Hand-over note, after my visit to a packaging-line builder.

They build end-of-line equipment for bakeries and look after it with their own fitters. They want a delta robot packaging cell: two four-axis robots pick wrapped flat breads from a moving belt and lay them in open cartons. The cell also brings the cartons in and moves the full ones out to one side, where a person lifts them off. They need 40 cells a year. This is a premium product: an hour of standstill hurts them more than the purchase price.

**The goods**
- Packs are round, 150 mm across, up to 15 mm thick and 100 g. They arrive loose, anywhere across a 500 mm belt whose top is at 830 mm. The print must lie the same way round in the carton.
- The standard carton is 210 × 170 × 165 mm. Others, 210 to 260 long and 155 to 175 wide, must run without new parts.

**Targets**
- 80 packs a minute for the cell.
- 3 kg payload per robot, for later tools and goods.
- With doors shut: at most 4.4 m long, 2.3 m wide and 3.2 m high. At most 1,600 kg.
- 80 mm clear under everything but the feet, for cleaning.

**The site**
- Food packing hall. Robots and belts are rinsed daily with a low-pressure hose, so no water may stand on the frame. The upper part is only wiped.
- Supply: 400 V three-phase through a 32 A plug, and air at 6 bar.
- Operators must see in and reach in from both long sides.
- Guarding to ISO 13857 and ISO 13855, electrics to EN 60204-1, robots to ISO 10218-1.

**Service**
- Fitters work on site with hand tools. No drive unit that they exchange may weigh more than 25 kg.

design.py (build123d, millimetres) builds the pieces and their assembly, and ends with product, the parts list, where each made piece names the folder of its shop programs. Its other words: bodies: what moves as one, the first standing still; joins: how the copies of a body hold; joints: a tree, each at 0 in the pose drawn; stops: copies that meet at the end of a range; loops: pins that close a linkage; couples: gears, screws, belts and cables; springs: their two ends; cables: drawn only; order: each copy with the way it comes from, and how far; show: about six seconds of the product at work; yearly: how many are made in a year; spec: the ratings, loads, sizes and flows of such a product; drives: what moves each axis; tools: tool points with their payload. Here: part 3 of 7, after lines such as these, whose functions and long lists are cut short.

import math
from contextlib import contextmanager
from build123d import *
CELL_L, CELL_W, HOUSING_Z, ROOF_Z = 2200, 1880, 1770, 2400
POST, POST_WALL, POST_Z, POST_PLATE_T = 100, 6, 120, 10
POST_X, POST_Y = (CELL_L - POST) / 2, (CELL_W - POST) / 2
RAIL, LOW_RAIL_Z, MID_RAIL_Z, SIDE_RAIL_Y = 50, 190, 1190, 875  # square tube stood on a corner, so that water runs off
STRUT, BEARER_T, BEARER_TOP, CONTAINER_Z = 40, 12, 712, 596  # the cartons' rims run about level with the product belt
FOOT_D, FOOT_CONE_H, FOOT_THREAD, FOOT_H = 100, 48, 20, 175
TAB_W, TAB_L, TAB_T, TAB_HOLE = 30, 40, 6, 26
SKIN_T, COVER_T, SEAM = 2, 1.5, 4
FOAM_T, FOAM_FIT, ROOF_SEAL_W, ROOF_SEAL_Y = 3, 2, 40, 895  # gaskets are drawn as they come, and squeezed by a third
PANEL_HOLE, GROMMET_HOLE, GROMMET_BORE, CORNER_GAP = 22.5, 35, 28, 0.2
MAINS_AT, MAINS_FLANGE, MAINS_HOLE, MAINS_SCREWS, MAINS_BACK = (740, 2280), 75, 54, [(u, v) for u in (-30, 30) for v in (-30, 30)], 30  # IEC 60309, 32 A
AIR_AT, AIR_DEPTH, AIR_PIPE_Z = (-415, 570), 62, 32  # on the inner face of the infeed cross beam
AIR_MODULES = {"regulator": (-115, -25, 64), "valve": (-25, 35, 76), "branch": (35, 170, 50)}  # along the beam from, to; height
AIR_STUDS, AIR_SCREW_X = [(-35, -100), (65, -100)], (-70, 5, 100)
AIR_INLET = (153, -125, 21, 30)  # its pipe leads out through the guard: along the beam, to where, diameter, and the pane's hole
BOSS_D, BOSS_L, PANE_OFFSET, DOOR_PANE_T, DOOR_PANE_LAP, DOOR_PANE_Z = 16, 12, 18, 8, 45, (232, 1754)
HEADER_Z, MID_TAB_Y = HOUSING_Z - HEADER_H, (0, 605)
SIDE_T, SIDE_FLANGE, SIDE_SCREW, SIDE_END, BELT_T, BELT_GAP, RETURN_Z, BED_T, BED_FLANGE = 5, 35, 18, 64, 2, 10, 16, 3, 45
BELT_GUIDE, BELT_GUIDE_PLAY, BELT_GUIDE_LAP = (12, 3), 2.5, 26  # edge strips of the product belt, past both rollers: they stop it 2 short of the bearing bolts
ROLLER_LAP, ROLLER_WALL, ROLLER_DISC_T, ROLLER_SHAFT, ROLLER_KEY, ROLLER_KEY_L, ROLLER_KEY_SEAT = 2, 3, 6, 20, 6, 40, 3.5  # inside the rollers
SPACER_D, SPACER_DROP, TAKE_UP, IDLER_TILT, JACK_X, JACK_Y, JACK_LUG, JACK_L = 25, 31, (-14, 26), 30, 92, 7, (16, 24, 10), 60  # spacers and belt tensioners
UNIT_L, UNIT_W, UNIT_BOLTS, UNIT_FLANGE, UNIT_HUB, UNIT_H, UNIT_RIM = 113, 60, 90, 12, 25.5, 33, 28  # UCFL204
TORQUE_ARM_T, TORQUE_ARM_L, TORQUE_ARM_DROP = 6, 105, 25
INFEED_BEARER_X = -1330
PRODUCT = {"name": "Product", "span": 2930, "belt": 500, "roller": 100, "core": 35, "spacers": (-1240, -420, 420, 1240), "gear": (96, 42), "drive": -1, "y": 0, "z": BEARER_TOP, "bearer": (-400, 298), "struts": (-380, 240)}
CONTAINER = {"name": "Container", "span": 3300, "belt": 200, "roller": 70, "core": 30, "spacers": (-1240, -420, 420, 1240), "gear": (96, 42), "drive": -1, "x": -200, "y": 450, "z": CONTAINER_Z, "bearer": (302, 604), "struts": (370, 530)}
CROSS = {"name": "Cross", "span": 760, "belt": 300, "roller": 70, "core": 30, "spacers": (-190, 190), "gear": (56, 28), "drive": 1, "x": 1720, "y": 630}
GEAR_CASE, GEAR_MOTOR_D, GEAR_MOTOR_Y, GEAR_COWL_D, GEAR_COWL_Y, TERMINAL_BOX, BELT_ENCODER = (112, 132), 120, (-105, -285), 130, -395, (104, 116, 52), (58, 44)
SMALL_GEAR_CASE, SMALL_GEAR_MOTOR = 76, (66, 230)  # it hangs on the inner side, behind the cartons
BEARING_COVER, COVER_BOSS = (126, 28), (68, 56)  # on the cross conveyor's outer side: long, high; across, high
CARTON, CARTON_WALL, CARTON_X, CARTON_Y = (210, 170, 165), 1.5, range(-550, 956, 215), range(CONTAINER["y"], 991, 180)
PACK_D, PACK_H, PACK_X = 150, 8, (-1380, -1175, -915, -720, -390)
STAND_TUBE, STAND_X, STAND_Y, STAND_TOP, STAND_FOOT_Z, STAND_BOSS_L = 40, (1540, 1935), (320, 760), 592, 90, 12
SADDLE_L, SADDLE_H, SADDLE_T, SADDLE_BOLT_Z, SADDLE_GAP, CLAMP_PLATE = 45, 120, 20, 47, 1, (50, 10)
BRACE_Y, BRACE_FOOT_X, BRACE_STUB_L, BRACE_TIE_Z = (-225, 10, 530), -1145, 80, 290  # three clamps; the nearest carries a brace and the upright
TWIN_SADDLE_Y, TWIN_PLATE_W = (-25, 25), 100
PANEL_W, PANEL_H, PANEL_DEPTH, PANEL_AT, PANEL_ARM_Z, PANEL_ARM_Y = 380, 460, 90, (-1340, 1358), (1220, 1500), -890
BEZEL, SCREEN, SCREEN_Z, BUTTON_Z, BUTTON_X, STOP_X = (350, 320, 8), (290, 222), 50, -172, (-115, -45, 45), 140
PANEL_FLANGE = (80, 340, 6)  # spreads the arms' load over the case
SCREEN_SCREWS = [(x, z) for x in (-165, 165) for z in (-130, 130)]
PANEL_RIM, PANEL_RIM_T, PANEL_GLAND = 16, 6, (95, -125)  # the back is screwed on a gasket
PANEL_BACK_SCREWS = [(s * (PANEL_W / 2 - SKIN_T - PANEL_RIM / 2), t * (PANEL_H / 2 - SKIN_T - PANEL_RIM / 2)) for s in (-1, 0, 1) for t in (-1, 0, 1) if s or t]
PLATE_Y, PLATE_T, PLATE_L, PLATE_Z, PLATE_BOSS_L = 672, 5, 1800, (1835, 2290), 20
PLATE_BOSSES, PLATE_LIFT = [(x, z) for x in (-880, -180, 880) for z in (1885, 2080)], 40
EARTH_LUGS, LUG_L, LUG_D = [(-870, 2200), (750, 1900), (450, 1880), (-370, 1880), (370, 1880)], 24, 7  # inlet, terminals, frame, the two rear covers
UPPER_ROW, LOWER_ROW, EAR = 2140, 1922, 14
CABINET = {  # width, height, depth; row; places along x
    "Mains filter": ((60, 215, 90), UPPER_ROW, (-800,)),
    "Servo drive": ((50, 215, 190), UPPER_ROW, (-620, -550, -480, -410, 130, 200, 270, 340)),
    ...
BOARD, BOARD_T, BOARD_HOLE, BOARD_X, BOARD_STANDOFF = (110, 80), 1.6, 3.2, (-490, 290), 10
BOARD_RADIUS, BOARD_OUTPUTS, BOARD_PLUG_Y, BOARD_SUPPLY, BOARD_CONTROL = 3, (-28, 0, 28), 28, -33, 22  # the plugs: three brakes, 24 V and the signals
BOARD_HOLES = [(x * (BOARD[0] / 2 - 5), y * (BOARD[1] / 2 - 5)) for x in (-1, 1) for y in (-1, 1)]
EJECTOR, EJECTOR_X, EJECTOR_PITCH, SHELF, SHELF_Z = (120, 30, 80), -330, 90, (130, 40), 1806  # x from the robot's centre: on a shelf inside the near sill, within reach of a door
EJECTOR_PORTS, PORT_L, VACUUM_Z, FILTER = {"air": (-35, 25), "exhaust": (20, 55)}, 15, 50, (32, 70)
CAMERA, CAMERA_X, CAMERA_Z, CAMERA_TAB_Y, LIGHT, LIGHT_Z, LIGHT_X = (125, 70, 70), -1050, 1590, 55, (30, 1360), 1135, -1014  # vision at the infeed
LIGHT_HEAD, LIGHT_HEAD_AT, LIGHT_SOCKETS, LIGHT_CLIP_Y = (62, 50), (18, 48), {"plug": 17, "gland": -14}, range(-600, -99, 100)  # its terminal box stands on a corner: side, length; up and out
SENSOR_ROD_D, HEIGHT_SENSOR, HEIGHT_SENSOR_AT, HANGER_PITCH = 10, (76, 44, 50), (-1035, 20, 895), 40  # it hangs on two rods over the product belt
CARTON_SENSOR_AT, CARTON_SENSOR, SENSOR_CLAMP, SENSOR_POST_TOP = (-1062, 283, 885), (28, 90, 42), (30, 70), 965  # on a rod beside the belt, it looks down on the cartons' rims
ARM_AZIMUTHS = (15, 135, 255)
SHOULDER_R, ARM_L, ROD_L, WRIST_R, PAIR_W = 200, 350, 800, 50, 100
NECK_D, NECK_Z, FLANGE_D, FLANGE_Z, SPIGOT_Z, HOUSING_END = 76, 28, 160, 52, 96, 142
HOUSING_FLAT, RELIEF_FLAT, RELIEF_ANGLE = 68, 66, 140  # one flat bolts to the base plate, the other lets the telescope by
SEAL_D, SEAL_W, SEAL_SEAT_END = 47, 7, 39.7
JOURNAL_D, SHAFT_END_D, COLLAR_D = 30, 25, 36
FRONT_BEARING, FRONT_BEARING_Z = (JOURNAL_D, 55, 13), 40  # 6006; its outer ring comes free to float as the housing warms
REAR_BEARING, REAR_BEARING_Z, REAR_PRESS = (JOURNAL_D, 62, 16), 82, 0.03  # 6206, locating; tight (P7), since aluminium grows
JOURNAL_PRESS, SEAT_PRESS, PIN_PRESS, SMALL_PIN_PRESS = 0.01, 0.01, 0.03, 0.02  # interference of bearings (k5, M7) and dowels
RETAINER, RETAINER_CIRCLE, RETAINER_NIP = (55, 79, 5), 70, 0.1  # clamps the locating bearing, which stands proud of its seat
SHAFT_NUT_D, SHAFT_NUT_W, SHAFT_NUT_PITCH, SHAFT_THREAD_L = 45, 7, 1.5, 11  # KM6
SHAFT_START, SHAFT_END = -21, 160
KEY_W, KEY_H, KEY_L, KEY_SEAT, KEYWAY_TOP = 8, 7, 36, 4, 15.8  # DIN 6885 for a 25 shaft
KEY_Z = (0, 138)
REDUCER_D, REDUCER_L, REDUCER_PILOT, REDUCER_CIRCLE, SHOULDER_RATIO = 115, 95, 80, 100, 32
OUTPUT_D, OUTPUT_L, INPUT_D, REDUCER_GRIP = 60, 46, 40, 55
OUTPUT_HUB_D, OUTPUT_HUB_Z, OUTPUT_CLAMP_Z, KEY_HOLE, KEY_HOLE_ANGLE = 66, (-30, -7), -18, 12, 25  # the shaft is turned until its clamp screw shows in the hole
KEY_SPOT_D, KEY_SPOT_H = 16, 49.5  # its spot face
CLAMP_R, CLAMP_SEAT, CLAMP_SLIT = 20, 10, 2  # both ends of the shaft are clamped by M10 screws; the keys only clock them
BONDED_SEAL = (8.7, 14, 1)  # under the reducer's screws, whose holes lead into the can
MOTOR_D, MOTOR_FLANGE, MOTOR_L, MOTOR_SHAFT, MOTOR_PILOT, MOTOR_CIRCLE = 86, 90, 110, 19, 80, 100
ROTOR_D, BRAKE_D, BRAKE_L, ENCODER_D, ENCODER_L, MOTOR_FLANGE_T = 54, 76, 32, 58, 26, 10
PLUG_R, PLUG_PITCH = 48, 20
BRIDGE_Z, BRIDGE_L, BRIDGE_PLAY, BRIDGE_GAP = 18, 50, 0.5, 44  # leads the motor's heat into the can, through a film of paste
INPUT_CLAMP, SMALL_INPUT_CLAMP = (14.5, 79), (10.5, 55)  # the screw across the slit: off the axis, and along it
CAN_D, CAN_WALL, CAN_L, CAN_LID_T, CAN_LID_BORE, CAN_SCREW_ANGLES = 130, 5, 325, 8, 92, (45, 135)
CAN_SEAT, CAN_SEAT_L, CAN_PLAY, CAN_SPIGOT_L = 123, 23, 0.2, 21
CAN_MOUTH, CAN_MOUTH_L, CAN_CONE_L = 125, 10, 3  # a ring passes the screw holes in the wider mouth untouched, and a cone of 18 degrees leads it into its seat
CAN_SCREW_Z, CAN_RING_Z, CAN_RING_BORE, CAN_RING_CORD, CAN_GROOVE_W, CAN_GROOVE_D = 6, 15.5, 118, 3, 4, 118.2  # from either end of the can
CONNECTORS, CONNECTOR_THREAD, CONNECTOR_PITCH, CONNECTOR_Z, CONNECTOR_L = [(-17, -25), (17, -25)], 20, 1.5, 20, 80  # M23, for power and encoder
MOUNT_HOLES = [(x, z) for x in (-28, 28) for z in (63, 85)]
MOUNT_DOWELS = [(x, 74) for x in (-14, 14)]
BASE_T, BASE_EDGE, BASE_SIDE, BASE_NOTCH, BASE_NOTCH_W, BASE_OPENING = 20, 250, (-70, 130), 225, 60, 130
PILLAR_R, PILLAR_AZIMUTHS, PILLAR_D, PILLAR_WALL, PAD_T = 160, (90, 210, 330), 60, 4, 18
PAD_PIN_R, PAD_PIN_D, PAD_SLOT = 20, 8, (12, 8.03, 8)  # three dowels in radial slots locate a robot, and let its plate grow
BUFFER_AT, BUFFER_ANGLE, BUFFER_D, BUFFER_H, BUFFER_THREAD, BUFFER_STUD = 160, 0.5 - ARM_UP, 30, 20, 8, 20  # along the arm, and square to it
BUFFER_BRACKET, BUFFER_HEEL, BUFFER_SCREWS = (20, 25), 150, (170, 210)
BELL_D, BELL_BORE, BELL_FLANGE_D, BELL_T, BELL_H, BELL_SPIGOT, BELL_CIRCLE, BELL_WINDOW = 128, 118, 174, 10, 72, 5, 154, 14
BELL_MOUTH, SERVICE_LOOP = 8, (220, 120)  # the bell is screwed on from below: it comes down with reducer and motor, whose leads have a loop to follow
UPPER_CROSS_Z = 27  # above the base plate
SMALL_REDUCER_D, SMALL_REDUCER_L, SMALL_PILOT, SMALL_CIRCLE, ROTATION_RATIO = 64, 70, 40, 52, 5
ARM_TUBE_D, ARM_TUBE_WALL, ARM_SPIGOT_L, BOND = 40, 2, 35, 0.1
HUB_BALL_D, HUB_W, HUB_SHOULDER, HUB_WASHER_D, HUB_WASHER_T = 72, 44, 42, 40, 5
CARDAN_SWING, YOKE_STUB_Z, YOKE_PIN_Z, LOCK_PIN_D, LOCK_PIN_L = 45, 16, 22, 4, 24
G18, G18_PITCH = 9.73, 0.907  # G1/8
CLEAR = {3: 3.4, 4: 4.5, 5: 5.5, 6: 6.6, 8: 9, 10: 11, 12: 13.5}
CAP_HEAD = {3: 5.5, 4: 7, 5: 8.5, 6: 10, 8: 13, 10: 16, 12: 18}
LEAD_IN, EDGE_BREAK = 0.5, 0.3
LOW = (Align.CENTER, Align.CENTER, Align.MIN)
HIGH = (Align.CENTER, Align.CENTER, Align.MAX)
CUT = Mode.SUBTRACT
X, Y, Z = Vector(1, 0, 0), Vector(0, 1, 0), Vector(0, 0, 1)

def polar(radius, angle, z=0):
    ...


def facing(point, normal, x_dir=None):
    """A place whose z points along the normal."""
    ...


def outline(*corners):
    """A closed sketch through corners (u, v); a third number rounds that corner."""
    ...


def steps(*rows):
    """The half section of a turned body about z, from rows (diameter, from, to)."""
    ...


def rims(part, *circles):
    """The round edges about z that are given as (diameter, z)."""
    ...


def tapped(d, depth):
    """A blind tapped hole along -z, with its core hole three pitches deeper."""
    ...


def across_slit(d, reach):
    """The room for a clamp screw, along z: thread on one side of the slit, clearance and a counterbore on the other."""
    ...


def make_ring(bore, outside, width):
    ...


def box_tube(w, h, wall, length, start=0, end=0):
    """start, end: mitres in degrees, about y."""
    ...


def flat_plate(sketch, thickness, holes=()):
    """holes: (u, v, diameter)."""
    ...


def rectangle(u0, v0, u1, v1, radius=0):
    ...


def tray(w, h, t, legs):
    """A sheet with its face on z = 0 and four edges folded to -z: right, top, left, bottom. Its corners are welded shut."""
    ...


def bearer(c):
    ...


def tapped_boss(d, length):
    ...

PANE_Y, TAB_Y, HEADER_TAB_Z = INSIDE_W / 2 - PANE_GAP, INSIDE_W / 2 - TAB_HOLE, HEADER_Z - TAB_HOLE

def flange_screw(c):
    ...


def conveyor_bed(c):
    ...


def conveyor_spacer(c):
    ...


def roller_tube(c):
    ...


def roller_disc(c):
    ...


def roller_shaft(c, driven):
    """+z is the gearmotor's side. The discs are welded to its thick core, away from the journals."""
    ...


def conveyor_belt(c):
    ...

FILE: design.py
def torque_arm(c):
    """About the drive shaft; x points out of the conveyor's end, y up."""
    pitch = c["gear"][1]
    shape = outline((20, -pitch - 13, 10), (20, pitch + 13, 10), (-12, pitch + 13, 10), (-TORQUE_ARM_L - 14, 12 - TORQUE_ARM_DROP, 10), (-TORQUE_ARM_L - 14, -14 - TORQUE_ARM_DROP, 10), (-12, -pitch - 13, 10))
    return flat_plate(shape, TORQUE_ARM_T, [(0, 0, ROLLER_SHAFT + 4), (0, pitch, 6), (0, -pitch, 6), (-TORQUE_ARM_L, -TORQUE_ARM_DROP, CLEAR[8])])


def make_product_bed():
    return conveyor_bed(PRODUCT)


def make_container_bed():
    return conveyor_bed(CONTAINER)


def make_cross_bed():
    return conveyor_bed(CROSS)


def make_product_spacer():
    return conveyor_spacer(PRODUCT)


def make_container_spacer():
    return conveyor_spacer(CONTAINER)


def make_cross_spacer():
    return conveyor_spacer(CROSS)


def make_product_roller():
    return roller_tube(PRODUCT)


def make_container_roller():
    return roller_tube(CONTAINER)


def make_cross_roller():
    return roller_tube(CROSS)


def make_large_roller_disc():
    return roller_disc(PRODUCT)


def make_small_roller_disc():
    return roller_disc(CROSS)


def make_product_drive_shaft():
    return roller_shaft(PRODUCT, True)


def make_container_drive_shaft():
    return roller_shaft(CONTAINER, True)


def make_cross_drive_shaft():
    return roller_shaft(CROSS, True)


def make_product_idler_shaft():
    return roller_shaft(PRODUCT, False)


def make_container_idler_shaft():
    return roller_shaft(CONTAINER, False)


def make_cross_idler_shaft():
    return roller_shaft(CROSS, False)


def make_product_belt():
    return conveyor_belt(PRODUCT)


def make_container_belt():
    return conveyor_belt(CONTAINER)


def make_cross_belt():
    return conveyor_belt(CROSS)


def make_long_belt_guide():
    with BuildPart() as strip:
        Box(PRODUCT["span"] + 2 * BELT_GUIDE_LAP, *BELT_GUIDE, align=LOW)
    return strip.part


def make_large_torque_arm():
    return torque_arm(PRODUCT)


def make_small_torque_arm():
    return torque_arm(CROSS)


def make_jack_lug():
    return flat_plate(outline((0, -JACK_LUG[1] / 2), (JACK_LUG[0], -JACK_LUG[1] / 2, 4), (JACK_LUG[0], JACK_LUG[1] / 2, 4), (0, JACK_LUG[1] / 2)), JACK_LUG[2], [(JACK_Y, 0, 6)])


def make_flange_bearing():
    ear = (UNIT_L - UNIT_BOLTS) / 2
    lean = math.degrees(math.acos((UNIT_W / 2 - ear) / (UNIT_BOLTS / 2)))
    big, small = polar(UNIT_W / 2, lean), polar(ear, lean) + Vector(UNIT_BOLTS / 2, 0)
    with BuildPart() as housing:
        with BuildSketch():
            Circle(UNIT_W / 2)
            with GridLocations(UNIT_BOLTS, 0, 2, 1):
                Circle(ear)
            add(outline(*[(s * p.X, t * p.Y) for s, t, pair in ((1, 1, (small, big)), (-1, 1, (big, small)), (-1, -1, (small, big)), (1, -1, (big, small))) for p in pair]))
        extrude(amount=UNIT_FLANGE)
        revolve(steps((UNIT_W - 5, 0, UNIT_HUB)), Axis.Z)
        fillet(rims(housing, (UNIT_W - 5, UNIT_HUB)), 3)
        revolve(steps((UNIT_RIM + 0.1, 0, 9.95), (UNIT_RIM + 8.1, 9.95, 20.05), (UNIT_RIM + 0.1, 20.05, UNIT_HUB)), Axis.Z, mode=CUT)
        with GridLocations(UNIT_BOLTS, 0, 2, 1):
            Hole(6)
    return housing.part


def make_flange_bearing_ring():
    with BuildPart() as ring:
        revolve(steps((UNIT_RIM, 2, 10), (UNIT_RIM + 8, 10, 20), (UNIT_RIM, 20, UNIT_H)), Axis.Z)
        Hole(ROLLER_SHAFT / 2)
        with Locations(facing((0, 0, UNIT_H - 4), Y)):
            Cylinder(2.5, UNIT_RIM, align=LOW, mode=CUT)
    return ring.part


def make_bearing_cover():
    """From the side frame; it grips the housing's hub."""
    (long, high), (d, top), wall = BEARING_COVER, COVER_BOSS, 2
    with BuildPart() as cover:
        with BuildSketch():
            SlotOverall(long, d + 4)
        extrude(amount=high)
        fillet(cover.faces().sort_by(Axis.Z)[-1].edges(), 1.5)
        with BuildSketch():
            SlotOverall(long - 2 * wall, d)
        extrude(amount=high - wall, mode=CUT)
        revolve(steps((d - 2, UNIT_FLANGE + 2, top)), Axis.Z)
        fillet(rims(cover, (d - 2, top)), 10)
        revolve(steps((UNIT_W - 5, 0, top - 10)), Axis.Z, mode=CUT)
    return cover.part


def make_set_screw(d, length):
    with BuildPart() as screw:
        Cylinder(d / 2, length, align=HIGH)
        chamfer(rims(screw, (d, -length)), 0.15 * d)
        with BuildSketch():
            RegularPolygon(d / 4, 6, major_radius=False)
        extrude(amount=-0.4 * d, mode=CUT)
    return screw.part


def gear_bores(c):
    """What a gear case leaves free for its hollow shaft and its two through bolts."""
    width, pitch = c["gear"]
    with BuildPart() as bores:
        revolve(steps((34.1, 0, 7.95), (42.1, 7.95, width - 7.95), (34.1, width - 7.95, width)), Axis.Z)
        with GridLocations(0, 2 * pitch, 1, 2):
            Cylinder(CLEAR[6] / 2, width, align=LOW)
            with Locations((0, 0, width - 12)):
                Cylinder(5.5, 12, align=LOW)
    return bores.part


def gear_hub(c):
    width = c["gear"][0]
    with BuildPart() as hub:
        revolve(steps((34, 0.5, 8), (42, 8, width - 8), (34, width - 8, width - 0.5)), Axis.Z)
        with BuildSketch():
            Circle(ROLLER_SHAFT / 2)
            Rectangle(ROLLER_SHAFT / 2 + 2.8, ROLLER_KEY, align=(Align.MIN, Align.CENTER))
        extrude(amount=width, mode=CUT)
    return hub.part


def make_gearmotor():
    """From its mounting face; the motor hangs down -y."""
    width, (across, high), (start, end) = PRODUCT["gear"][0], GEAR_CASE, GEAR_MOTOR_Y
    upright = Plane((0, 0, width / 2), X, Y)
    with BuildPart() as unit:
        extrude(outline((-across / 2, across / 2 - high, 8), (across / 2, across / 2 - high, 8), (across / 2, across / 2, 26), (-across / 2, across / 2, 26)), width - 8)
        fillet(unit.faces().sort_by(Axis.Z)[-1].edges(), 6)
        revolve(steps((across - 10, 0, width)), Axis.Z)
        with Locations((0, -across / 2 + 4, width - 12)), GridLocations(18, 0, 5, 1):  # ribs
            Box(5, 40, 9, align=LOW)
        with Locations(upright.location):
            add(Solid.revolve(steps((GEAR_COWL_D, GEAR_COWL_Y, end), (GEAR_MOTOR_D - 14, end, start), (GEAR_MOTOR_D, start, start + 12), (width - 10, start + 12, across / 2 - high)).face(), 360, Axis.Z))
            with Locations((0, 0, end)), PolarLocations(GEAR_MOTOR_D / 2 - 4, 20, 9):  # cooling fins
                Box(10, 4, start - end, align=LOW)
        fillet([e for e in unit.edges().filter_by(GeomType.CIRCLE) if abs(e.arc_center.Y - GEAR_COWL_Y) < 0.01], 22)
        with BuildSketch(Plane.XY.offset(width - 4)), Locations((0, start - 16 - TERMINAL_BOX[1] / 2)):
            RectangleRounded(*TERMINAL_BOX[:2], 10)
        extrude(amount=TERMINAL_BOX[2] + 10)
        fillet(unit.faces().sort_by(Axis.Z)[-1].edges(), 6)
        lid = width + TERMINAL_BOX[2] + 6
        with BuildSketch(Plane.XY.offset(lid - 16)), Locations((0, start - 16 - TERMINAL_BOX[1] / 2)):  # the seam of its lid
            RectangleRounded(TERMINAL_BOX[0] + 2, TERMINAL_BOX[1] + 2, 10)
            RectangleRounded(TERMINAL_BOX[0] - 3, TERMINAL_BOX[1] - 3, 8.5, mode=CUT)
        extrude(amount=1.5, mode=CUT)
        with Locations((0, start - 16 - TERMINAL_BOX[1] / 2, lid)), GridLocations(TERMINAL_BOX[0] - 24, TERMINAL_BOX[1] - 24, 2, 2):  # the lid's screws
            Cylinder(4.5, 3, align=LOW)
        with Locations(facing((-TERMINAL_BOX[0] / 2, start - 60, width + 28), -X)):  # its gland
            Cylinder(11, 20, align=LOW)
        add(gear_bores(PRODUCT), mode=CUT)
    return unit.part


def make_gearmotor_hub():
    return gear_hub(PRODUCT)


def make_belt_encoder():
    with BuildPart() as encoder:
        revolve(steps((BELT_ENCODER[0] + 10, 0, 8), (BELT_ENCODER[0] - 14, 8, 16), (BELT_ENCODER[0], 16, BELT_ENCODER[1])), Axis.Z)
        fillet(rims(encoder, BELT_ENCODER), 3)
    return encoder.part


def make_small_gearmotor():
    """From its mounting face; the motor hangs along +y."""
    width, (d, length), half = CROSS["gear"][0], SMALL_GEAR_MOTOR, SMALL_GEAR_CASE / 2
    with BuildPart() as unit:
        extrude(rectangle(-half, -half, half, half + 10, 14), width)
        with Locations(facing((0, half, d / 2 + 1), Y)):
            add(Solid.revolve(steps((d - 22, 0, 24), (d, 24, length - 40), (d - 12, length - 40, length)).face(), 360, Axis.Z))
        add(gear_bores(CROSS), mode=CUT)
    return unit.part


def make_small_gearmotor_hub():
    return gear_hub(CROSS)


def make_carton():
    with BuildPart() as carton:
        Box(*CARTON, align=LOW)
        offset(amount=-CARTON_WALL, openings=carton.faces().sort_by(Axis.Z)[-1])
    return carton.part


def make_round_pack():
    with BuildPart() as pack:
        Cylinder(PACK_D / 2, PACK_H, align=LOW)
        fillet(rims(pack, (PACK_D, PACK_H)), 5)
    return pack.part


# ======== Stands

CLAMP_X = POST_X + SADDLE_L + CLAMP_PLATE[1]
BRACE_RUN, BRACE_RISE = BRACE_FOOT_X - INFEED_BEARER_X, BEARER_TOP - BEARER_T - LOW_RAIL_Z - STAND_TUBE / 2
BRACE_LEAN = math.degrees(math.atan2(BRACE_RUN, BRACE_RISE))


def brace_top_x(c):
    return INFEED_BEARER_X + (BEARER_TOP - c["z"]) * BRACE_RUN / BRACE_RISE


def stand_tube(length, start=0, end=0):
    return box_tube(STAND_TUBE, STAND_TUBE, 4, length, start, end)


def make_stand_leg():
    return stand_tube(STAND_TOP - STAND_TUBE / 2 - STAND_FOOT_Z - POST_PLATE_T, end=45)


def make_stand_post():
    return stand_tube(STAND_TOP - STAND_TUBE - LOW_RAIL_Z, end=45)


def make_stand_top():
    with BuildPart() as top:
        add(stand_tube(STAND_X[1] - STAND_X[0], -45, 45))
        with Locations(*[facing((STAND_TUBE / 2, 0, CROSS["x"] + s * flange_screw(CROSS) - STAND_X[0]), X) for s in (-1, 1)]):
            Hole(BOSS_D / 2, 8)
    return top.part


def make_stand_boss():
    return tapped_boss(8, STAND_BOSS_L)


def make_stand_rail():
    return stand_tube(STAND_X[1] - STAND_TUBE / 2 - CLAMP_X)


def make_stand_tie():
    return stand_tube(STAND_Y[1] - STAND_Y[0] - STAND_TUBE)


def make_stand_foot_plate():
    return flat_plate(rectangle(-STAND_TUBE / 2, -STAND_TUBE / 2, STAND_TUBE / 2, STAND_TUBE / 2, 6), POST_PLATE_T, [(0, 0, FOOT_THREAD)])


def clamp_plate(wide, saddles):
    return flat_plate(rectangle(-wide / 2, -SADDLE_H / 2, wide / 2, SADDLE_H / 2, 5), CLAMP_PLATE[1], [(u, s * SADDLE_BOLT_Z, 10) for u in saddles for s in (-1, 1)])


def make_clamp_plate():
    return clamp_plate(CLAMP_PLATE[0], (0,))


def make_twin_clamp_plate():
    return clamp_plate(TWIN_PLATE_W, TWIN_SADDLE_Y)

def make_saddle():
    """Half of a clamp, from the middle of the rail."""
    tip = RAIL / math.sqrt(2)
    half = [(SADDLE_GAP, tip - SADDLE_GAP), (SADDLE_GAP, SADDLE_H / 2), (SADDLE_L, SADDLE_H / 2, 4)]
    with BuildPart() as saddle:
        extrude(outline((tip, 0), *half, *[(c[0], -c[1], *c[2:]) for c in half[::-1]]), SADDLE_T / 2, both=True)
        with Locations(*[facing((0, s * SADDLE_BOLT_Z, 0), X) for s in (-1, 1)]):
            Hole(CLEAR[10] / 2)
    return saddle.part


def brace(c):
    return stand_tube((BRACE_FOOT_X - brace_top_x(c)) / math.sin(math.radians(BRACE_LEAN)), -BRACE_LEAN, -BRACE_LEAN)


def make_product_brace():
    return brace(PRODUCT)


def make_container_brace():
    return brace(CONTAINER)


def make_product_brace_bearer():
    return bearer(PRODUCT)


def make_container_brace_bearer():
    return bearer(CONTAINER)


def make_brace_stub():
    return stand_tube(BRACE_STUB_L)


def make_wide_stub():
    return box_tube(2 * STAND_TUBE, STAND_TUBE, 4, BRACE_STUB_L)


def make_infeed_upright():
    return stand_tube(BRACE_RISE - STAND_TUBE / 2, end=45)


def make_upright_arm():
    return stand_tube(BRACE_RUN + STRUT / 2, -45)


def make_brace_tie():
    return stand_tube(BRACE_Y[2] - BRACE_Y[1] - STAND_TUBE)


# ======== Operator panel: its face lies on z = 0, y is up


def make_panel_case():
    with BuildPart() as case:
        add(tray(PANEL_W, PANEL_H, SKIN_T, [PANEL_DEPTH] * 4))
        with Locations((0, SCREEN_Z)):
            Box(SCREEN[0] + 12, SCREEN[1] + 12, 2 * SKIN_T, mode=CUT)
            with Locations(*SCREEN_SCREWS):
                Hole(CLEAR[5] / 2)
        with Locations(*[(x, BUTTON_Z) for x in (*BUTTON_X, STOP_X)]):
            Hole(PANEL_HOLE / 2)
    return case.part


def panel_frame(play, thickness, hole, opening=True, holes=()):
    """What fills the back of the case, with the holes for its screws."""
    half_w, half_h = PANEL_W / 2 - SKIN_T, PANEL_H / 2 - SKIN_T
    with BuildPart() as frame:
        add(flat_plate(rectangle(play - half_w, play - half_h, half_w - play, half_h - play, 1), thickness, [*[(*screw, hole) for screw in PANEL_BACK_SCREWS], *holes]))
        if opening:
            extrude(rectangle(PANEL_RIM - half_w, PANEL_RIM - half_h, half_w - PANEL_RIM, half_h - PANEL_RIM, 6), thickness, mode=CUT)
    return frame.part


def make_panel_rim():
    return panel_frame(0, PANEL_RIM_T, 5)


def make_panel_gasket():
    return panel_frame(0.5, FOAM_T, CLEAR[5])


def make_panel_back():
    return panel_frame(0.5, SKIN_T, CLEAR[5], False, [(*PANEL_GLAND, PANEL_HOLE)])


def make_panel_arm():
    return box_tube(STRUT, STRUT, 2, -CELL_L / 2 - PANEL_AT[0] - PANEL_W / 2 - PANEL_FLANGE[2])


def make_panel_flange():
    wide, high, thick = PANEL_FLANGE
    return flat_plate(rectangle(-wide / 2, -high / 2, wide / 2, high / 2, 6), thick)


def make_touch_panel():
    with BuildPart() as panel:
        extrude(rectangle(-BEZEL[0] / 2, -BEZEL[1] / 2, BEZEL[0] / 2, BEZEL[1] / 2, 6), BEZEL[2])
        chamfer(panel.faces().sort_by(Axis.Z)[-1].edges(), 2)
        Box(SCREEN[0] + 10, SCREEN[1] + 10, 50, align=HIGH)
        with Locations((0, 0, BEZEL[2])):
            Box(SCREEN[0] + 3, SCREEN[1] + 3, 6, mode=CUT)
        with Locations(*SCREEN_SCREWS):
            Cylinder(2.5, 7, align=LOW, mode=CUT)
    return panel.part


def make_touch_screen():
    with BuildPart() as screen:
        with Locations((0, 0, BEZEL[2] - 3)):
            Box(*SCREEN, 2.5, align=LOW)
    return screen.part


def panel_button(*head):
    """For a 22.5 hole, with its contact block behind."""
    with BuildPart() as button:
        revolve(steps((19, -45, -14), (22, -14, 0), *head), Axis.Z)
        fillet(rims(button, (head[-1][0], head[-1][2])), 2)
    return button.part


def make_push_button():
    return panel_button((30, 0, 9), (23, 9, 13))


def make_release_button():
    """It lies sunk in a collar, against being pressed by chance."""
    with BuildPart() as button:
        add(panel_button((32, 0, 16)))
        with Locations((0, 0, 16)):
            Hole(12, 5)
    return button.part


def make_key_switch():
    with BuildPart() as switch:
        add(panel_button((30, 0, 9), (24, 9, 20)))
        with Locations((0, 0, 20)):
            Box(2.5, 20, 20, align=LOW)
    return switch.part


def make_stop_button():
    return panel_button((28, 0, 20), (40, 20, 34))


def make_stop_collar():
    with BuildPart() as collar:
        revolve(steps((62, 0, 6)), Axis.Z)
        chamfer(rims(collar, (62, 6)), 3)
        Hole(14)
    return collar.part


def make_mains_inlet():
    """Five pins in a shroud, the earth pin at six o'clock; the terminals lie behind the sheet."""
    with BuildPart() as inlet:
        with BuildSketch():
            RectangleRounded(MAINS_FLANGE, MAINS_FLANGE, 5)
        extrude(amount=12)
        revolve(steps((MAINS_HOLE - 2, -MAINS_BACK, 0), (63, 0, 62)), Axis.Z)
        with Locations((0, 0, 16)):
            Cylinder(29, 46, align=LOW, mode=CUT)
            with PolarLocations(15, 5, -90):
                Cylinder(3, 42, align=LOW)
        with Locations(*MAINS_SCREWS):
            Cylinder(2.5, 10, align=LOW, mode=CUT)
    return inlet.part


def make_earth_lug():
    """The wire leaves along +y."""
    with BuildPart() as lug:
        with BuildSketch():
            Circle(5)
            Rectangle(5, LUG_L / 2, align=(Align.CENTER, Align.MIN))
            Circle(2.65, mode=CUT)
        extrude(amount=1)
        with Locations(facing((0, LUG_L, LUG_D / 2), Y)):
            Cylinder(LUG_D / 2, LUG_L - 9, align=HIGH)
    return lug.part


def make_earth_boss():
    return tapped_boss(5, BOSS_L)


def make_main_switch():
    with BuildPart() as switch:
        add(panel_button((64, 0, 12), (44, 12, 20)))
        with Locations((0, 0, 20)):
            Box(12, 56, 16, align=LOW)
    return switch.part


# ======== Control cabinet and sensors


def unit_screws(name):
    (_, high, _), row, xs = CABINET[name]
    return [(x, row + s * (high + EAR) / 2) for x in xs for s in (-1, 1)]


def make_mounting_plate():
    """In the cell's (x, z)."""
    holes = [*[(x, z, CLEAR[8]) for x, z in PLATE_BOSSES], *[(x, z, 5) for name in CABINET for x, z in unit_screws(name)], *[(x, z, 5) for x, z in EARTH_LUGS], *[(x + u, LOWER_ROW + v, 3) for x in BOARD_X for u, v in BOARD_HOLES]]
    return flat_plate(rectangle(-PLATE_L / 2, PLATE_Z[0], PLATE_L / 2, PLATE_Z[1], 6), PLATE_T, holes)


def make_plate_boss():
    return tapped_boss(8, PLATE_BOSS_L)


def cabinet_unit(name, sockets):
    """A case on a back plate with two ears; vents in its sides and a row of sockets down its front."""
    wide, high, deep = CABINET[name][0]
    with BuildPart() as unit:
        Box(wide, high, deep, align=LOW)
        chamfer(unit.faces().sort_by(Axis.Z)[-1].edges(), 2)
        Box(min(wide, 40), high + 2 * EAR, 3, align=LOW)
        with GridLocations(0, high + EAR, 1, 2):
            Hole(CLEAR[5] / 2)
        with Locations((0, 0, deep)), GridLocations(0, high / (sockets + 1), 1, sockets):
            Box(wide * 0.5, high / (sockets + 1) * 0.6, 8)
        with Locations((0, 0, deep / 2)), GridLocations(wide, high / 6, 2, 5):
            Box(3, 4, deep / 2, mode=CUT)
    return unit.part


def make_mains_filter():
    return cabinet_unit("Mains filter", 2)


def make_servo_drive():
    return cabinet_unit("Servo drive", 5)


def make_braking_resistor():
    return cabinet_unit("Braking resistor", 1)


def make_industrial_pc():
    return cabinet_unit("Industrial PC", 6)


def make_conveyor_drive():
    return cabinet_unit("Conveyor drive", 3)


def make_circuit_breaker():
    return cabinet_unit("Circuit breaker", 1)


def make_robot_breaker():
    return cabinet_unit("Robot breaker", 2)


def make_branch_breaker():
    return cabinet_unit("Branch breaker", 2)


def make_brake_relay():
    return cabinet_unit("Brake relay", 3)


def make_contactor():
    return cabinet_unit("Contactor", 2)


def make_power_supply():
    return cabinet_unit("Power supply", 2)


def make_safety_controller():
    return cabinet_unit("Safety controller", 4)


def make_terminal_strip():
    return cabinet_unit("Terminal strip", 2)


def make_brake_board():
    return flat_plate(rectangle(-BOARD[0] / 2, -BOARD[1] / 2, BOARD[0] / 2, BOARD[1] / 2, BOARD_RADIUS), BOARD_T, [(u, v, BOARD_HOLE) for u, v in BOARD_HOLES])


def make_vacuum_ejector():
    """Vacuum port at +x, air inlet and exhaust at +y, the plug for its two valves and its switch on top."""
    with BuildPart() as ejector:
        Box(*EJECTOR, align=LOW)
        fillet(ejector.edges().filter_by(Axis.Z), 4)
        with Locations(facing((EJECTOR[0] / 2, 0, VACUUM_Z), X)):
            Cylinder(G18 / 2, 9, align=HIGH, mode=CUT)
        with Locations(*[facing((x, EJECTOR[1] / 2, z), Y) for x, z in EJECTOR_PORTS.values()]):
            Cylinder(10, PORT_L, align=LOW)
        with Locations((0, 0, EJECTOR[2])):
            Cylinder(7, 18, align=LOW)
        with GridLocations(EJECTOR_PITCH, 0, 2, 1):
            Cylinder(2.5, 12, align=LOW, mode=CUT)
    return ejector.part


def make_vacuum_filter():
    """From the ejector's port; its bowl unscrews, and the hose leaves along z."""
    d, length = FILTER
    with BuildPart() as bowl:
        with BuildSketch():
            RegularPolygon(8.5, 6, major_radius=False)
        extrude(amount=6)
        revolve(steps((G18, -7, 6), (d, 6, length - 12), (14, length - 12, length)), Axis.Z)
        fillet(rims(bowl, (d, 6), (d, length - 12)), 4)
    return bowl.part


def make_exhaust_silencer():
    return panel_button((30, 0, 8), (26, 8, 55))


def make_air_plate():
    """From the middle of the air unit; y is up."""
    (first, drop), (last, _), (left, _, right) = *AIR_STUDS, AIR_SCREW_X
    shape = outline((first - 18, drop - 18, 8), (last + 18, drop - 18, 8), (right + 18, -20, 8), (right + 18, 20, 8), (left - 18, 20, 8), (left - 18, -20, 8))
    return flat_plate(shape, TAB_T, [*[(x, 0, CLEAR[6]) for x in AIR_SCREW_X], *[(*stud, CLEAR[8]) for stud in AIR_STUDS]])


def air_module(name):
    """One block of the service unit, from its back; y is up."""
    start, end, high = AIR_MODULES[name]
    with BuildPart() as block:
        extrude(rectangle(start, -high / 2, end, high / 2), AIR_DEPTH)
        fillet(block.edges().filter_by(Axis.X).group_by(Axis.Z)[-1], 8)
        for x in (x for x in AIR_SCREW_X if start < x < end):
            with Locations((x, 0)):
                Cylinder(3, 12, align=LOW, mode=CUT)
    return block.part


def make_air_regulator():
    """With its filter's bowl underneath, its knob on top and the outlets at -x."""
    start, end, high = AIR_MODULES["regulator"]
    with BuildPart() as regulator:
        add(air_module("regulator"))
        with Locations(facing(((start + end) / 2, 0, AIR_PIPE_Z), Y)):
            add(Solid.revolve(steps((52, -high - 10, 0), (46, 0, high - 8)).face(), 360, Axis.Z))
        with Locations(facing((start, 0, AIR_PIPE_Z), -X)):
            Cylinder(13, 12, align=LOW)
        with Locations((AIR_SCREW_X[0], 0)):
            Cylinder(3, 12, align=LOW, mode=CUT)
    return regulator.part


def make_air_valve():
    start, end, _ = AIR_MODULES["valve"]
    with BuildPart() as valve:
        add(air_module("valve"))
        with Locations(((start + end) / 2, 0, AIR_DEPTH)):  # its knob, with the eye for a padlock
            Cylinder(22, 6, align=LOW)
            Box(10, 42, 22, align=LOW)
            with Locations(facing((0, 12, 14), X)):
                Cylinder(3.5, 10, mode=CUT)
    return valve.part


def make_air_branch():
    """The G1/2 inlet's pipe ends outside the guard, in the plug for the supply hose's coupling."""
    x, end, d, _ = AIR_INLET
    with BuildPart() as branch:
        add(air_module("branch"))
        with Locations((x, 0, end)):
            add(Solid.revolve(steps((10, -40, -34), (12, -34, -31), (9.5, -31, -28), (12, -28, -20), (d, -20, -end)).face(), 360, Axis.Z))
        with Locations((AIR_SCREW_X[2], 0, AIR_DEPTH)):  # the gauge's port
            Cylinder(G18 / 2, 9, align=HIGH, mode=CUT)
    return branch.part


def make_air_gauge():
    with BuildPart() as gauge:
        revolve(steps((G18, -7, 0), (14, 0, 6), (40, 6, 26)), Axis.Z)
        fillet(rims(gauge, (40, 26)), 2)
    return gauge.part


def make_camera():
    """From its back plate; y is up, and the lens looks down."""
    long, wide, high = CAMERA
    with BuildPart() as camera:
        extrude(rectangle(-wide / 2, -high / 2, wide / 2, high / 2, 8), long)
        with Locations((0, HEADER_Z - TAB_HOLE - CAMERA_Z, 0)):
            Box(2 * CAMERA_TAB_Y + 20, 24, 4, align=LOW)
            with GridLocations(2 * CAMERA_TAB_Y, 0, 2, 1):
                Hole(CLEAR[6] / 2)
        with Locations(facing((0, -high / 2, long - 28), -Y)):
            Cylinder(22, 55, align=LOW)
    return camera.part


def make_line_light():
    """x runs along the mid rail, y is up; its back strip reaches from post to post."""
    side, length = LIGHT
    with BuildPart() as light:
        with Locations((0, 0, side / 2)):
            Box(length, side, side)
        chamfer(light.edges().filter_by(Axis.X).group_by(Axis.Z)[-1], 5)
        Box(2 * TAB_Y + 24, 24, 4, align=LOW)
        with BuildSketch(), GridLocations(2 * TAB_Y, 0, 2, 1):
            SlotCenterToCenter(6, CLEAR[6])
        extrude(amount=4, mode=CUT)
        with Locations(*[(y, 0, side) for y in LIGHT_CLIP_Y]):  # clips for the sensor's lead
            Box(8, 16, 10, align=LOW)
            with Locations(facing((0, 0, 4), X)):
                Cylinder(3, 8, mode=CUT)
    return light.part


def make_light_head():
    """From the near end of the light; z points to the doors, y is up."""
    side, length = LIGHT_HEAD
    with BuildPart() as head:
        with BuildSketch():
            RectangleRounded(side, side, 5, rotation=45)
        extrude(amount=length)
        chamfer(head.faces().sort_by(Axis.Z)[-1].edges(), 2)
    return head.part


def light_socket(d, high):
    with BuildPart() as socket:
        Cylinder(d / 2, high, align=LOW)
        fillet(rims(socket, (d, high)), 3)
    return socket.part


def make_light_plug():
    return light_socket(16, 22)


def make_light_gland():
    return light_socket(24, 20)


def hanger_top():
    """Where the rods' axes meet the underside of the mid rail."""
    return MID_RAIL_Z - RAIL / math.sqrt(2) + POST_X + HEIGHT_SENSOR_AT[0]


def make_sensor_hanger():
    """From its lower end; the upper one is mitred to the rail."""
    length = hanger_top() - HEIGHT_SENSOR_AT[2]
    with BuildPart() as rod:
        Cylinder(SENSOR_ROD_D / 2, length + SENSOR_ROD_D, align=LOW)
        split(bisect_by=Plane((0, 0, length), z_dir=-Z.rotate(Axis.Y, -45)))
    return rod.part


def make_height_sensor():
    """From its underside, through which it looks; it slides on two rods, and a set screw holds it on each."""
    long, deep, high = HEIGHT_SENSOR
    with BuildPart() as sensor:
        extrude(rectangle(-12, -long / 2, deep - 12, long / 2, 5), high)
        with GridLocations(0, HANGER_PITCH, 1, 2):
            Hole(SENSOR_ROD_D / 2 + 0.1)
            with Locations(facing((0, 0, high / 2), -X)):
                Cylinder(2.5, 12, align=LOW, mode=CUT)
    return sensor.part


def make_sensor_post():
    with BuildPart() as rod:
        Cylinder(SENSOR_ROD_D / 2, SENSOR_POST_TOP - BEARER_TOP - SIDE_T, align=LOW)
    return rod.part


def make_carton_sensor():
    """From the underside of its clamp; its plug points along y."""
    (wide, long, high), (side, tall) = CARTON_SENSOR, SENSOR_CLAMP
    with BuildPart() as sensor:
        extrude(rectangle(-side / 2, -side / 2, side / 2, side / 2, 4), tall)
        extrude(rectangle(2, 0, 2 + wide, side / 2 + long, 4), high)
        with Locations(facing((2 + wide / 2, side / 2 + long, high / 2), Y)):
            Cylinder(8, 30, align=LOW)
        Hole(SENSOR_ROD_D / 2 + 0.1)
        with Locations(facing((0, 0, tall - 12), X)):
            Cylinder(2.5, side, align=LOW, mode=CUT)
    return sensor.part


# ======== Shoulder drive: x points outwards, y down, z along the axis


def can_end(play, length):
    """From the end of the can: its mouth, cone and seat, or with play the spigot that fits them."""
    mouth, seat, cone = (CAN_MOUTH - play) / 2, (CAN_SEAT - play) / 2, CAN_MOUTH_L - (LEAD_IN if play else 0)
    return Solid.revolve((Plane.XZ * outline((0, 0), (mouth, 0), (mouth, cone), (seat, cone + CAN_CONE_L), (seat, length), (0, length))).face(), 360, Axis.Z)


def can_groove():
    """From the end of the can."""
    return Pos(0, 0, CAN_RING_Z - CAN_GROOVE_W / 2) * make_ring(CAN_GROOVE_D, CAN_D, CAN_GROOVE_W)


def can_screws(z):
    return [facing(polar(CAN_D / 2, a, z), polar(1, a)) for a in CAN_SCREW_ANGLES]


def make_drive_housing():
    spigot_end, floor = SPIGOT_Z + CAN_SPIGOT_L, REAR_BEARING_Z + REAR_BEARING[2] - RETAINER_NIP
    front, rear = FRONT_BEARING[1] - SEAT_PRESS, REAR_BEARING[1] - REAR_PRESS
    with BuildPart() as housing:
        revolve(steps((NECK_D, NECK_Z, FLANGE_Z), (FLANGE_D, FLANGE_Z, SPIGOT_Z), (REDUCER_D, SPIGOT_Z, HOUSING_END)), Axis.Z)
        with Locations((0, 0, SPIGOT_Z)):
            add(can_end(CAN_PLAY, CAN_SPIGOT_L))
        revolve(steps((SEAL_D, NECK_Z, SEAL_SEAT_END), (front, SEAL_SEAT_END, REAR_BEARING_Z), (rear, REAR_BEARING_Z, floor), (REDUCER_PILOT, floor, HOUSING_END)), Axis.Z, mode=CUT)
        chamfer(rims(housing, (NECK_D, NECK_Z), (FLANGE_D, FLANGE_Z), (FLANGE_D, SPIGOT_Z), (CAN_SEAT - CAN_PLAY, spigot_end)), 1.5)
        chamfer(rims(housing, (SEAL_D, NECK_Z), (front, REAR_BEARING_Z), (rear, floor), (REDUCER_PILOT, HOUSING_END), (REDUCER_D, HOUSING_END)), LEAD_IN)
        with Locations((0, 0, SPIGOT_Z)):
            add(can_groove(), mode=CUT)
        split(bisect_by=Plane((0, -HOUSING_FLAT, 0), z_dir=Y))
        split(bisect_by=Plane(polar(RELIEF_FLAT, RELIEF_ANGLE), z_dir=-polar(1, RELIEF_ANGLE)))
        with Locations((0, 0, FLANGE_Z)), PolarLocations(REDUCER_CIRCLE / 2, 4):
            Cylinder(CLEAR[8] / 2, HOUSING_END - FLANGE_Z, align=LOW, mode=CUT)
            Cylinder(7.5, HOUSING_END - REDUCER_GRIP - FLANGE_Z, align=LOW, mode=CUT)
        with Locations((0, 0, floor)), PolarLocations(RETAINER_CIRCLE / 2, 4, 45):
            add(tapped(4, 9), mode=CUT)
        with Locations(Rot(0, 0, KEY_HOLE_ANGLE) * facing((-CLAMP_R, 0, HOUSING_END + OUTPUT_CLAMP_Z), Y)):
            Cylinder(KEY_HOLE / 2, REDUCER_D, align=LOW, mode=CUT)
            with Locations((0, 0, KEY_SPOT_H)):
                Cylinder(KEY_SPOT_D / 2, REDUCER_D, align=LOW, mode=CUT)
        with Locations(*[facing((x, -HOUSING_FLAT, z), -Y) for x, z in MOUNT_HOLES]):
            add(tapped(8, 17), mode=CUT)
        with Locations(*[facing((x, -HOUSING_FLAT, z), -Y) for x, z in MOUNT_DOWELS]):
            Cylinder((6 - PIN_PRESS) / 2, 10, align=HIGH, mode=CUT)
        with Locations(*can_screws(SPIGOT_Z + CAN_SCREW_Z)):
            add(tapped(5, 12), mode=CUT)
    return housing.part


def make_shoulder_shaft():
    collar_z, nut_z = FRONT_BEARING_Z + FRONT_BEARING[2], REAR_BEARING_Z + REAR_BEARING[2]
    end_d, journal, thread_end = SHAFT_END_D - 0.02, JOURNAL_D + JOURNAL_PRESS, nut_z + SHAFT_THREAD_L
    with BuildPart() as shaft:
        revolve(steps((end_d, SHAFT_START, HUB_W / 2), (journal, HUB_W / 2, collar_z), (COLLAR_D, collar_z, REAR_BEARING_Z), (journal, REAR_BEARING_Z, nut_z), (JOURNAL_D, nut_z, thread_end), (end_d, thread_end, SHAFT_END)), Axis.Z)
        chamfer(rims(shaft, (end_d, SHAFT_START), (JOURNAL_D, thread_end), (end_d, SHAFT_END)), 1)
        chamfer(rims(shaft, (journal, HUB_W / 2)), LEAD_IN)
        with Locations((0, 0, nut_z - 1)):  # the thread's relief
            add(make_ring(JOURNAL_D - 2.4, COLLAR_D, 3), mode=CUT)
        with BuildSketch(*[Plane((end_d / 2 - KEY_SEAT, 0, z), Z, X) for z in KEY_Z]):
            SlotOverall(KEY_L, KEY_W)
        extrude(amount=KEY_H, mode=CUT)
        with Locations(facing((0, 0, SHAFT_START), -Z)):
            add(tapped(10, 23), mode=CUT)
    return shaft.part


def make_shaft_seal():
    r, room = JOURNAL_D / 2, (SEAL_D - JOURNAL_D) / 2
    shape = [(0.93, 0), (1, 0.1), (1, 1), (0.72, 1), (0.72, 0.28), (0.25, 0.28), (0.25, 0.95), (0, 0.72), (0.18, 0)]
    with BuildPart() as seal:
        revolve(Plane.XZ * outline(*[(r + a * room, b * SEAL_W) for a, b in shape]), Axis.Z)
    return seal.part


def make_bonded_seal():
    return make_ring(*BONDED_SEAL)


def make_bearing_retainer():
    with BuildPart() as retainer:
        add(make_ring(*RETAINER))
        with PolarLocations(RETAINER_CIRCLE / 2, 4, 45):
            Hole(CLEAR[4] / 2)
    return retainer.part


def make_shaft_nut():
    with BuildPart() as nut:
        with BuildSketch():
            Circle(SHAFT_NUT_D / 2)
            Circle(JOURNAL_D / 2, mode=CUT)
            with PolarLocations(SHAFT_NUT_D / 2, 4):
                Rectangle(4, 5, mode=CUT)
        extrude(amount=SHAFT_NUT_W)
    return nut.part


def make_shoulder_reducer():
    """From its mounting face."""
    with BuildPart() as case:
        revolve(steps((REDUCER_PILOT - 0.04, -6, 0), (REDUCER_D, 0, REDUCER_L)), Axis.Z)
        chamfer(rims(case, (REDUCER_PILOT - 0.04, -6), (REDUCER_D, 0), (REDUCER_D, REDUCER_L)), 1)
        revolve(steps((OUTPUT_D - 9.9, -6, 0), (OUTPUT_D + 0.1, 0, OUTPUT_L + 0.1), (INPUT_D + 0.1, OUTPUT_L + 0.1, INPUT_CLAMP[1] - 8), (INPUT_D + 12, INPUT_CLAMP[1] - 8, REDUCER_L - 8), (MOTOR_SHAFT + 6, REDUCER_L - 8, REDUCER_L - 4), (MOTOR_PILOT, REDUCER_L - 4, REDUCER_L)), Axis.Z, mode=CUT)
        with PolarLocations(REDUCER_CIRCLE / 2, 4):
            Cylinder(4, 18, align=LOW, mode=CUT)
        with Locations((0, 0, REDUCER_L)), PolarLocations(MOTOR_CIRCLE / 2, 4, 45):
            Cylinder(3, 14, align=HIGH, mode=CUT)
        with Locations(facing((INPUT_CLAMP[0], 0, INPUT_CLAMP[1]), Y)):  # the way to the hub's screw
            Cylinder(6, REDUCER_D, align=LOW, mode=CUT)
    return case.part


def make_shoulder_reducer_output():
    """Its clamping hub is slit on -x, across from the keyway."""
    start, end = OUTPUT_HUB_Z
    with BuildPart() as carrier:
        revolve(steps((OUTPUT_HUB_D, start, end), (OUTPUT_D - 10, end, 0.05), (OUTPUT_D, 0.05, OUTPUT_L)), Axis.Z)
        with BuildSketch(Plane.XY.offset(start)):
            Circle(SHAFT_END_D / 2)
            Rectangle(KEYWAY_TOP, KEY_W, align=(Align.MIN, Align.CENTER))
        extrude(amount=SHAFT_END + 3 - HOUSING_END - start, mode=CUT)
        with Locations((-OUTPUT_HUB_D / 2, 0, start)):
            Box(OUTPUT_HUB_D, CLAMP_SLIT, end - start, align=LOW, mode=CUT)
        with Locations(facing((-CLAMP_R, 0, OUTPUT_CLAMP_Z), Y)):
            add(across_slit(10, OUTPUT_HUB_D), mode=CUT)
    return carrier.part


def clamping_hub(d, start, end, bore, clamp, screw):
    """A reducer's input: slit on +x, with a screw across the slit."""
    with BuildPart() as hub:
        revolve(steps((d, start, end)), Axis.Z)
        with Locations((0, 0, start + 4)):
            Cylinder(bore / 2, end, align=LOW, mode=CUT)
        with Locations((d / 2, 0, end)):
            Box(d, 1.5, 18, align=HIGH, mode=CUT)
        with Locations(facing((clamp[0], 0, clamp[1]), Y)):
            Cylinder(screw / 2, d, align=HIGH, mode=CUT)
            Cylinder(CLEAR[screw] / 2, d, align=LOW, mode=CUT)
            with Locations((0, 0, screw)):
                Cylinder(CAP_HEAD[screw] / 2 + 0.3, d, align=LOW, mode=CUT)
    return hub.part


def make_shoulder_reducer_input():
    return clamping_hub(INPUT_D, OUTPUT_L + 0.2, REDUCER_L - 8.1, MOTOR_SHAFT, INPUT_CLAMP, 5)


def make_shoulder_motor():
    """Case and stator, from the flange's face."""
    with BuildPart() as motor:
        with BuildSketch():
            Rectangle(MOTOR_FLANGE, MOTOR_FLANGE)
            Circle(REDUCER_D / 2, mode=Mode.INTERSECT)
            with PolarLocations(MOTOR_CIRCLE / 2, 4, 45):
                Circle(CLEAR[6] / 2, mode=CUT)
        extrude(amount=MOTOR_FLANGE_T)
        revolve(steps((MOTOR_PILOT - 0.04, -3, 0), (MOTOR_D, 0, MOTOR_L)), Axis.Z)
        revolve(steps((MOTOR_SHAFT + 0.1, -3, 14), (ROTOR_D + 1, 14, MOTOR_L - 12), (MOTOR_SHAFT + 0.1, MOTOR_L - 12, MOTOR_L)), Axis.Z, mode=CUT)
        with Locations((0, 3 - PLUG_R, MOTOR_L - 40)):  # power and encoder sockets, with their plugs
            Box(2 * PLUG_PITCH, 18, 24, align=LOW)
        with Locations(*[(x * PLUG_PITCH / 2, -PLUG_R, MOTOR_L - 16) for x in (-1, 1)]):
            Cylinder(8, 40, align=LOW)
    return motor.part


def make_shoulder_rotor():
    with BuildPart() as rotor:
        revolve(steps((MOTOR_SHAFT, -40, 14.1), (ROTOR_D, 14.1, MOTOR_L - 12.1), (MOTOR_SHAFT, MOTOR_L - 12.1, MOTOR_L + BRAKE_L), (8, MOTOR_L + BRAKE_L, MOTOR_L + BRAKE_L + 12)), Axis.Z)
    return rotor.part


def make_shoulder_brake():
    with BuildPart() as brake:
        revolve(steps((BRAKE_D, 0, 5), (BRAKE_D - 12, 5, 10), (BRAKE_D, 10, BRAKE_L)), Axis.Z)
        Hole(MOTOR_SHAFT / 2 + 0.2)
    return brake.part


def make_shoulder_encoder():
    with BuildPart() as encoder:
        Cylinder(ENCODER_D / 2, ENCODER_L, align=LOW)
        chamfer(rims(encoder, (ENCODER_D, ENCODER_L)), 3)
        revolve(steps((MOTOR_SHAFT + 2, 0, 1), (8.4, 1, 14)), Axis.Z, mode=CUT)
    return encoder.part


def make_heat_bridge():
    """Open on -y, where it passes the motor's sockets."""
    with BuildPart() as bridge:
        add(make_ring(MOTOR_D + BOND, CAN_D - 2 * CAN_WALL - BRIDGE_PLAY, BRIDGE_L))
        chamfer(bridge.edges().filter_by(GeomType.CIRCLE), 1)
        with Locations((0, -CAN_D / 2, 0)):
            Box(BRIDGE_GAP, CAN_D, BRIDGE_L, align=LOW, mode=CUT)
    return bridge.part


def make_drive_can():
    with BuildPart() as can:
        add(make_ring(CAN_D - 2 * CAN_WALL, CAN_D, CAN_L))
        with Locations(Pos(), facing((0, 0, CAN_L), -Z)):
            add(can_end(0, CAN_SEAT_L), mode=CUT)
        chamfer(rims(can, (CAN_MOUTH, 0), (CAN_MOUTH, CAN_L)), LEAD_IN)
        with Locations(*can_screws(CAN_SCREW_Z), *can_screws(CAN_L - CAN_SCREW_Z)):
            Cylinder(CLEAR[5] / 2, 2 * CAN_WALL, mode=CUT)
    return can.part


def make_can_lid():
    """From the end of the can."""
    with BuildPart() as lid:
        Cylinder(CAN_D / 2, CAN_LID_T, align=LOW)
        with Locations(facing((0, 0, 0), -Z)):
            add(can_end(CAN_PLAY, CAN_SPIGOT_L))
        Cylinder(CAN_LID_BORE / 2, CAN_SPIGOT_L, align=HIGH, mode=CUT)
        chamfer(rims(lid, (CAN_SEAT - CAN_PLAY, -CAN_SPIGOT_L), (CAN_LID_BORE, -CAN_SPIGOT_L), (CAN_D, CAN_LID_T)), 1.5)
        with Locations(facing((0, 0, 0), -Z)):
            add(can_groove(), mode=CUT)
        with Locations(*CONNECTORS):
            Hole(CONNECTOR_THREAD / 2)
        with Locations(*can_screws(-CAN_SCREW_Z)):
            add(tapped(5, 12), mode=CUT)
    return lid.part


def make_motor_connector():
    """An angled socket that swivels on its thread, with the cable's plug in it; the cable leaves along -y."""
    with BuildPart() as connector:
        with BuildSketch():
            RegularPolygon(12.5, 6, major_radius=False)
        extrude(amount=5)
        revolve(steps((CONNECTOR_THREAD, -CAN_LID_T, 0), (24, 0, CONNECTOR_Z + 14)), Axis.Z)
        fillet(rims(connector, (24, CONNECTOR_Z + 14)), 3)
        with Locations(facing((0, 0, CONNECTOR_Z), -Y)):
            add(Solid.revolve(steps((21, 0, 24), (27, 24, 46), (23, 46, CONNECTOR_L - 10), (18, CONNECTOR_L - 10, CONNECTOR_L)).face(), 360, Axis.Z))
    return connector.part


# ======== Base plate and tool rotation drive


def make_base_plate():
    """x lies along the first arm."""
    side = [(BASE_EDGE, BASE_SIDE[0], 15), (BASE_EDGE, -BASE_NOTCH_W / 2, 4), (BASE_NOTCH, -BASE_NOTCH_W / 2, 8), (BASE_NOTCH, BASE_NOTCH_W / 2, 8), (BASE_EDGE, BASE_NOTCH_W / 2, 4), (BASE_EDGE, BASE_SIDE[1], 15)]
    turns = [a - ARM_AZIMUTHS[0] for a in ARM_AZIMUTHS]
    corners = [(*tuple(Vector(x, y).rotate(Axis.Z, a))[:2], r) for a in turns for x, y, r in side]
    with BuildPart() as plate:
        extrude(outline(*corners), BASE_T)
        Hole(BASE_OPENING / 2)
        chamfer(rims(plate, (BASE_OPENING, 0)), LEAD_IN)
        with PolarLocations(SHOULDER_R, 3):
            with Locations(*MOUNT_HOLES):
                Hole(CLEAR[8] / 2)
            with Locations(MOUNT_DOWELS[0]):
                Hole(3)
        with BuildSketch(), PolarLocations(SHOULDER_R, 3), Locations(MOUNT_DOWELS[1]):  # the second dowel only clocks the drive
            SlotOverall(8, 6.03)
        extrude(amount=BASE_T, mode=CUT)
        with PolarLocations(0, 3), Locations(*[(r, 0) for r in BUFFER_SCREWS]):
            Hole(4)
        with PolarLocations(BELL_CIRCLE / 2, 3):
            Hole(4)
        with PolarLocations(PILLAR_R, 3, PILLAR_AZIMUTHS[0] - ARM_AZIMUTHS[0]):
            Hole(CLEAR[12] / 2)
            with Locations((PAD_PIN_R, 0)):
                Hole((PAD_PIN_D - PIN_PRESS) / 2)
    return plate.part


def buffer_place(along, off):
    """From the middle of the base plate's top, x outwards and y up: a point along and above an arm that meets its buffer."""
    return Vector(SHOULDER_R, -HOUSING_FLAT - BASE_T) + Vector(along, ARM_TUBE_D / 2 + off).rotate(Axis.Z, BUFFER_ANGLE)


def make_buffer_bracket():
    (wide, deep), slope = BUFFER_BRACKET, math.tan(math.radians(BUFFER_ANGLE))
    under, over = (buffer_place(BUFFER_AT + BUFFER_D / 2 + 5, BUFFER_H + off) for off in (0, deep))
    shape = outline((BUFFER_HEEL, 0), (under.X - under.Y / slope, 0), (under.X, under.Y, 3), (over.X, over.Y, 10), (over.X - (over.Y - deep) / slope, deep, 10), (BUFFER_HEEL, deep, 5))
    with BuildPart() as bracket:
        extrude(shape, wide / 2, both=True)
        with Locations(*[facing((r, 0, 0), Y) for r in BUFFER_SCREWS]):
            Hole(CLEAR[8] / 2)
        with Locations(facing(buffer_place(BUFFER_AT, BUFFER_H), polar(1, BUFFER_ANGLE + 90))):
            Cylinder(BUFFER_THREAD / 2, deep, align=LOW, mode=CUT)
    return bracket.part


def make_arm_buffer():
    with BuildPart() as buffer:
        revolve(steps((BUFFER_THREAD, -BUFFER_STUD, 0), (BUFFER_D, 0, BUFFER_H)), Axis.Z)
        fillet(rims(buffer, (BUFFER_D, BUFFER_H)), 2)
    return buffer.part

def make_rotation_bell():
    """From the top of the base plate, under which its flange lies."""
    spigot, mouth, spigot_end = BASE_OPENING - 0.1, -BASE_T - BELL_T, BELL_SPIGOT - BASE_T
    with BuildPart() as bell:
        revolve(steps((BELL_FLANGE_D, mouth, -BASE_T), (spigot, -BASE_T, spigot_end), (BELL_D, spigot_end, BELL_H)), Axis.Z)
        revolve(steps((BELL_BORE, mouth, BELL_H - BELL_T), (SMALL_PILOT, BELL_H - BELL_T, BELL_H)), Axis.Z, mode=CUT)
        chamfer(rims(bell, (spigot, spigot_end), (SMALL_PILOT, BELL_H), (BELL_FLANGE_D, mouth), (BELL_D, BELL_H)), LEAD_IN)
        chamfer(rims(bell, (BELL_BORE, mouth)), BELL_MOUTH)
        with PolarLocations(BELL_CIRCLE / 2, 3):
            Hole(CLEAR[8] / 2)
        with PolarLocations(SMALL_CIRCLE / 2, 4, 45):
            Hole(CLEAR[5] / 2)
        with Locations(facing((0, 0, UPPER_CROSS_Z + YOKE_PIN_Z), Y)):  # the way to the yoke's pin
            Hole(BELL_WINDOW / 2)
    return bell.part
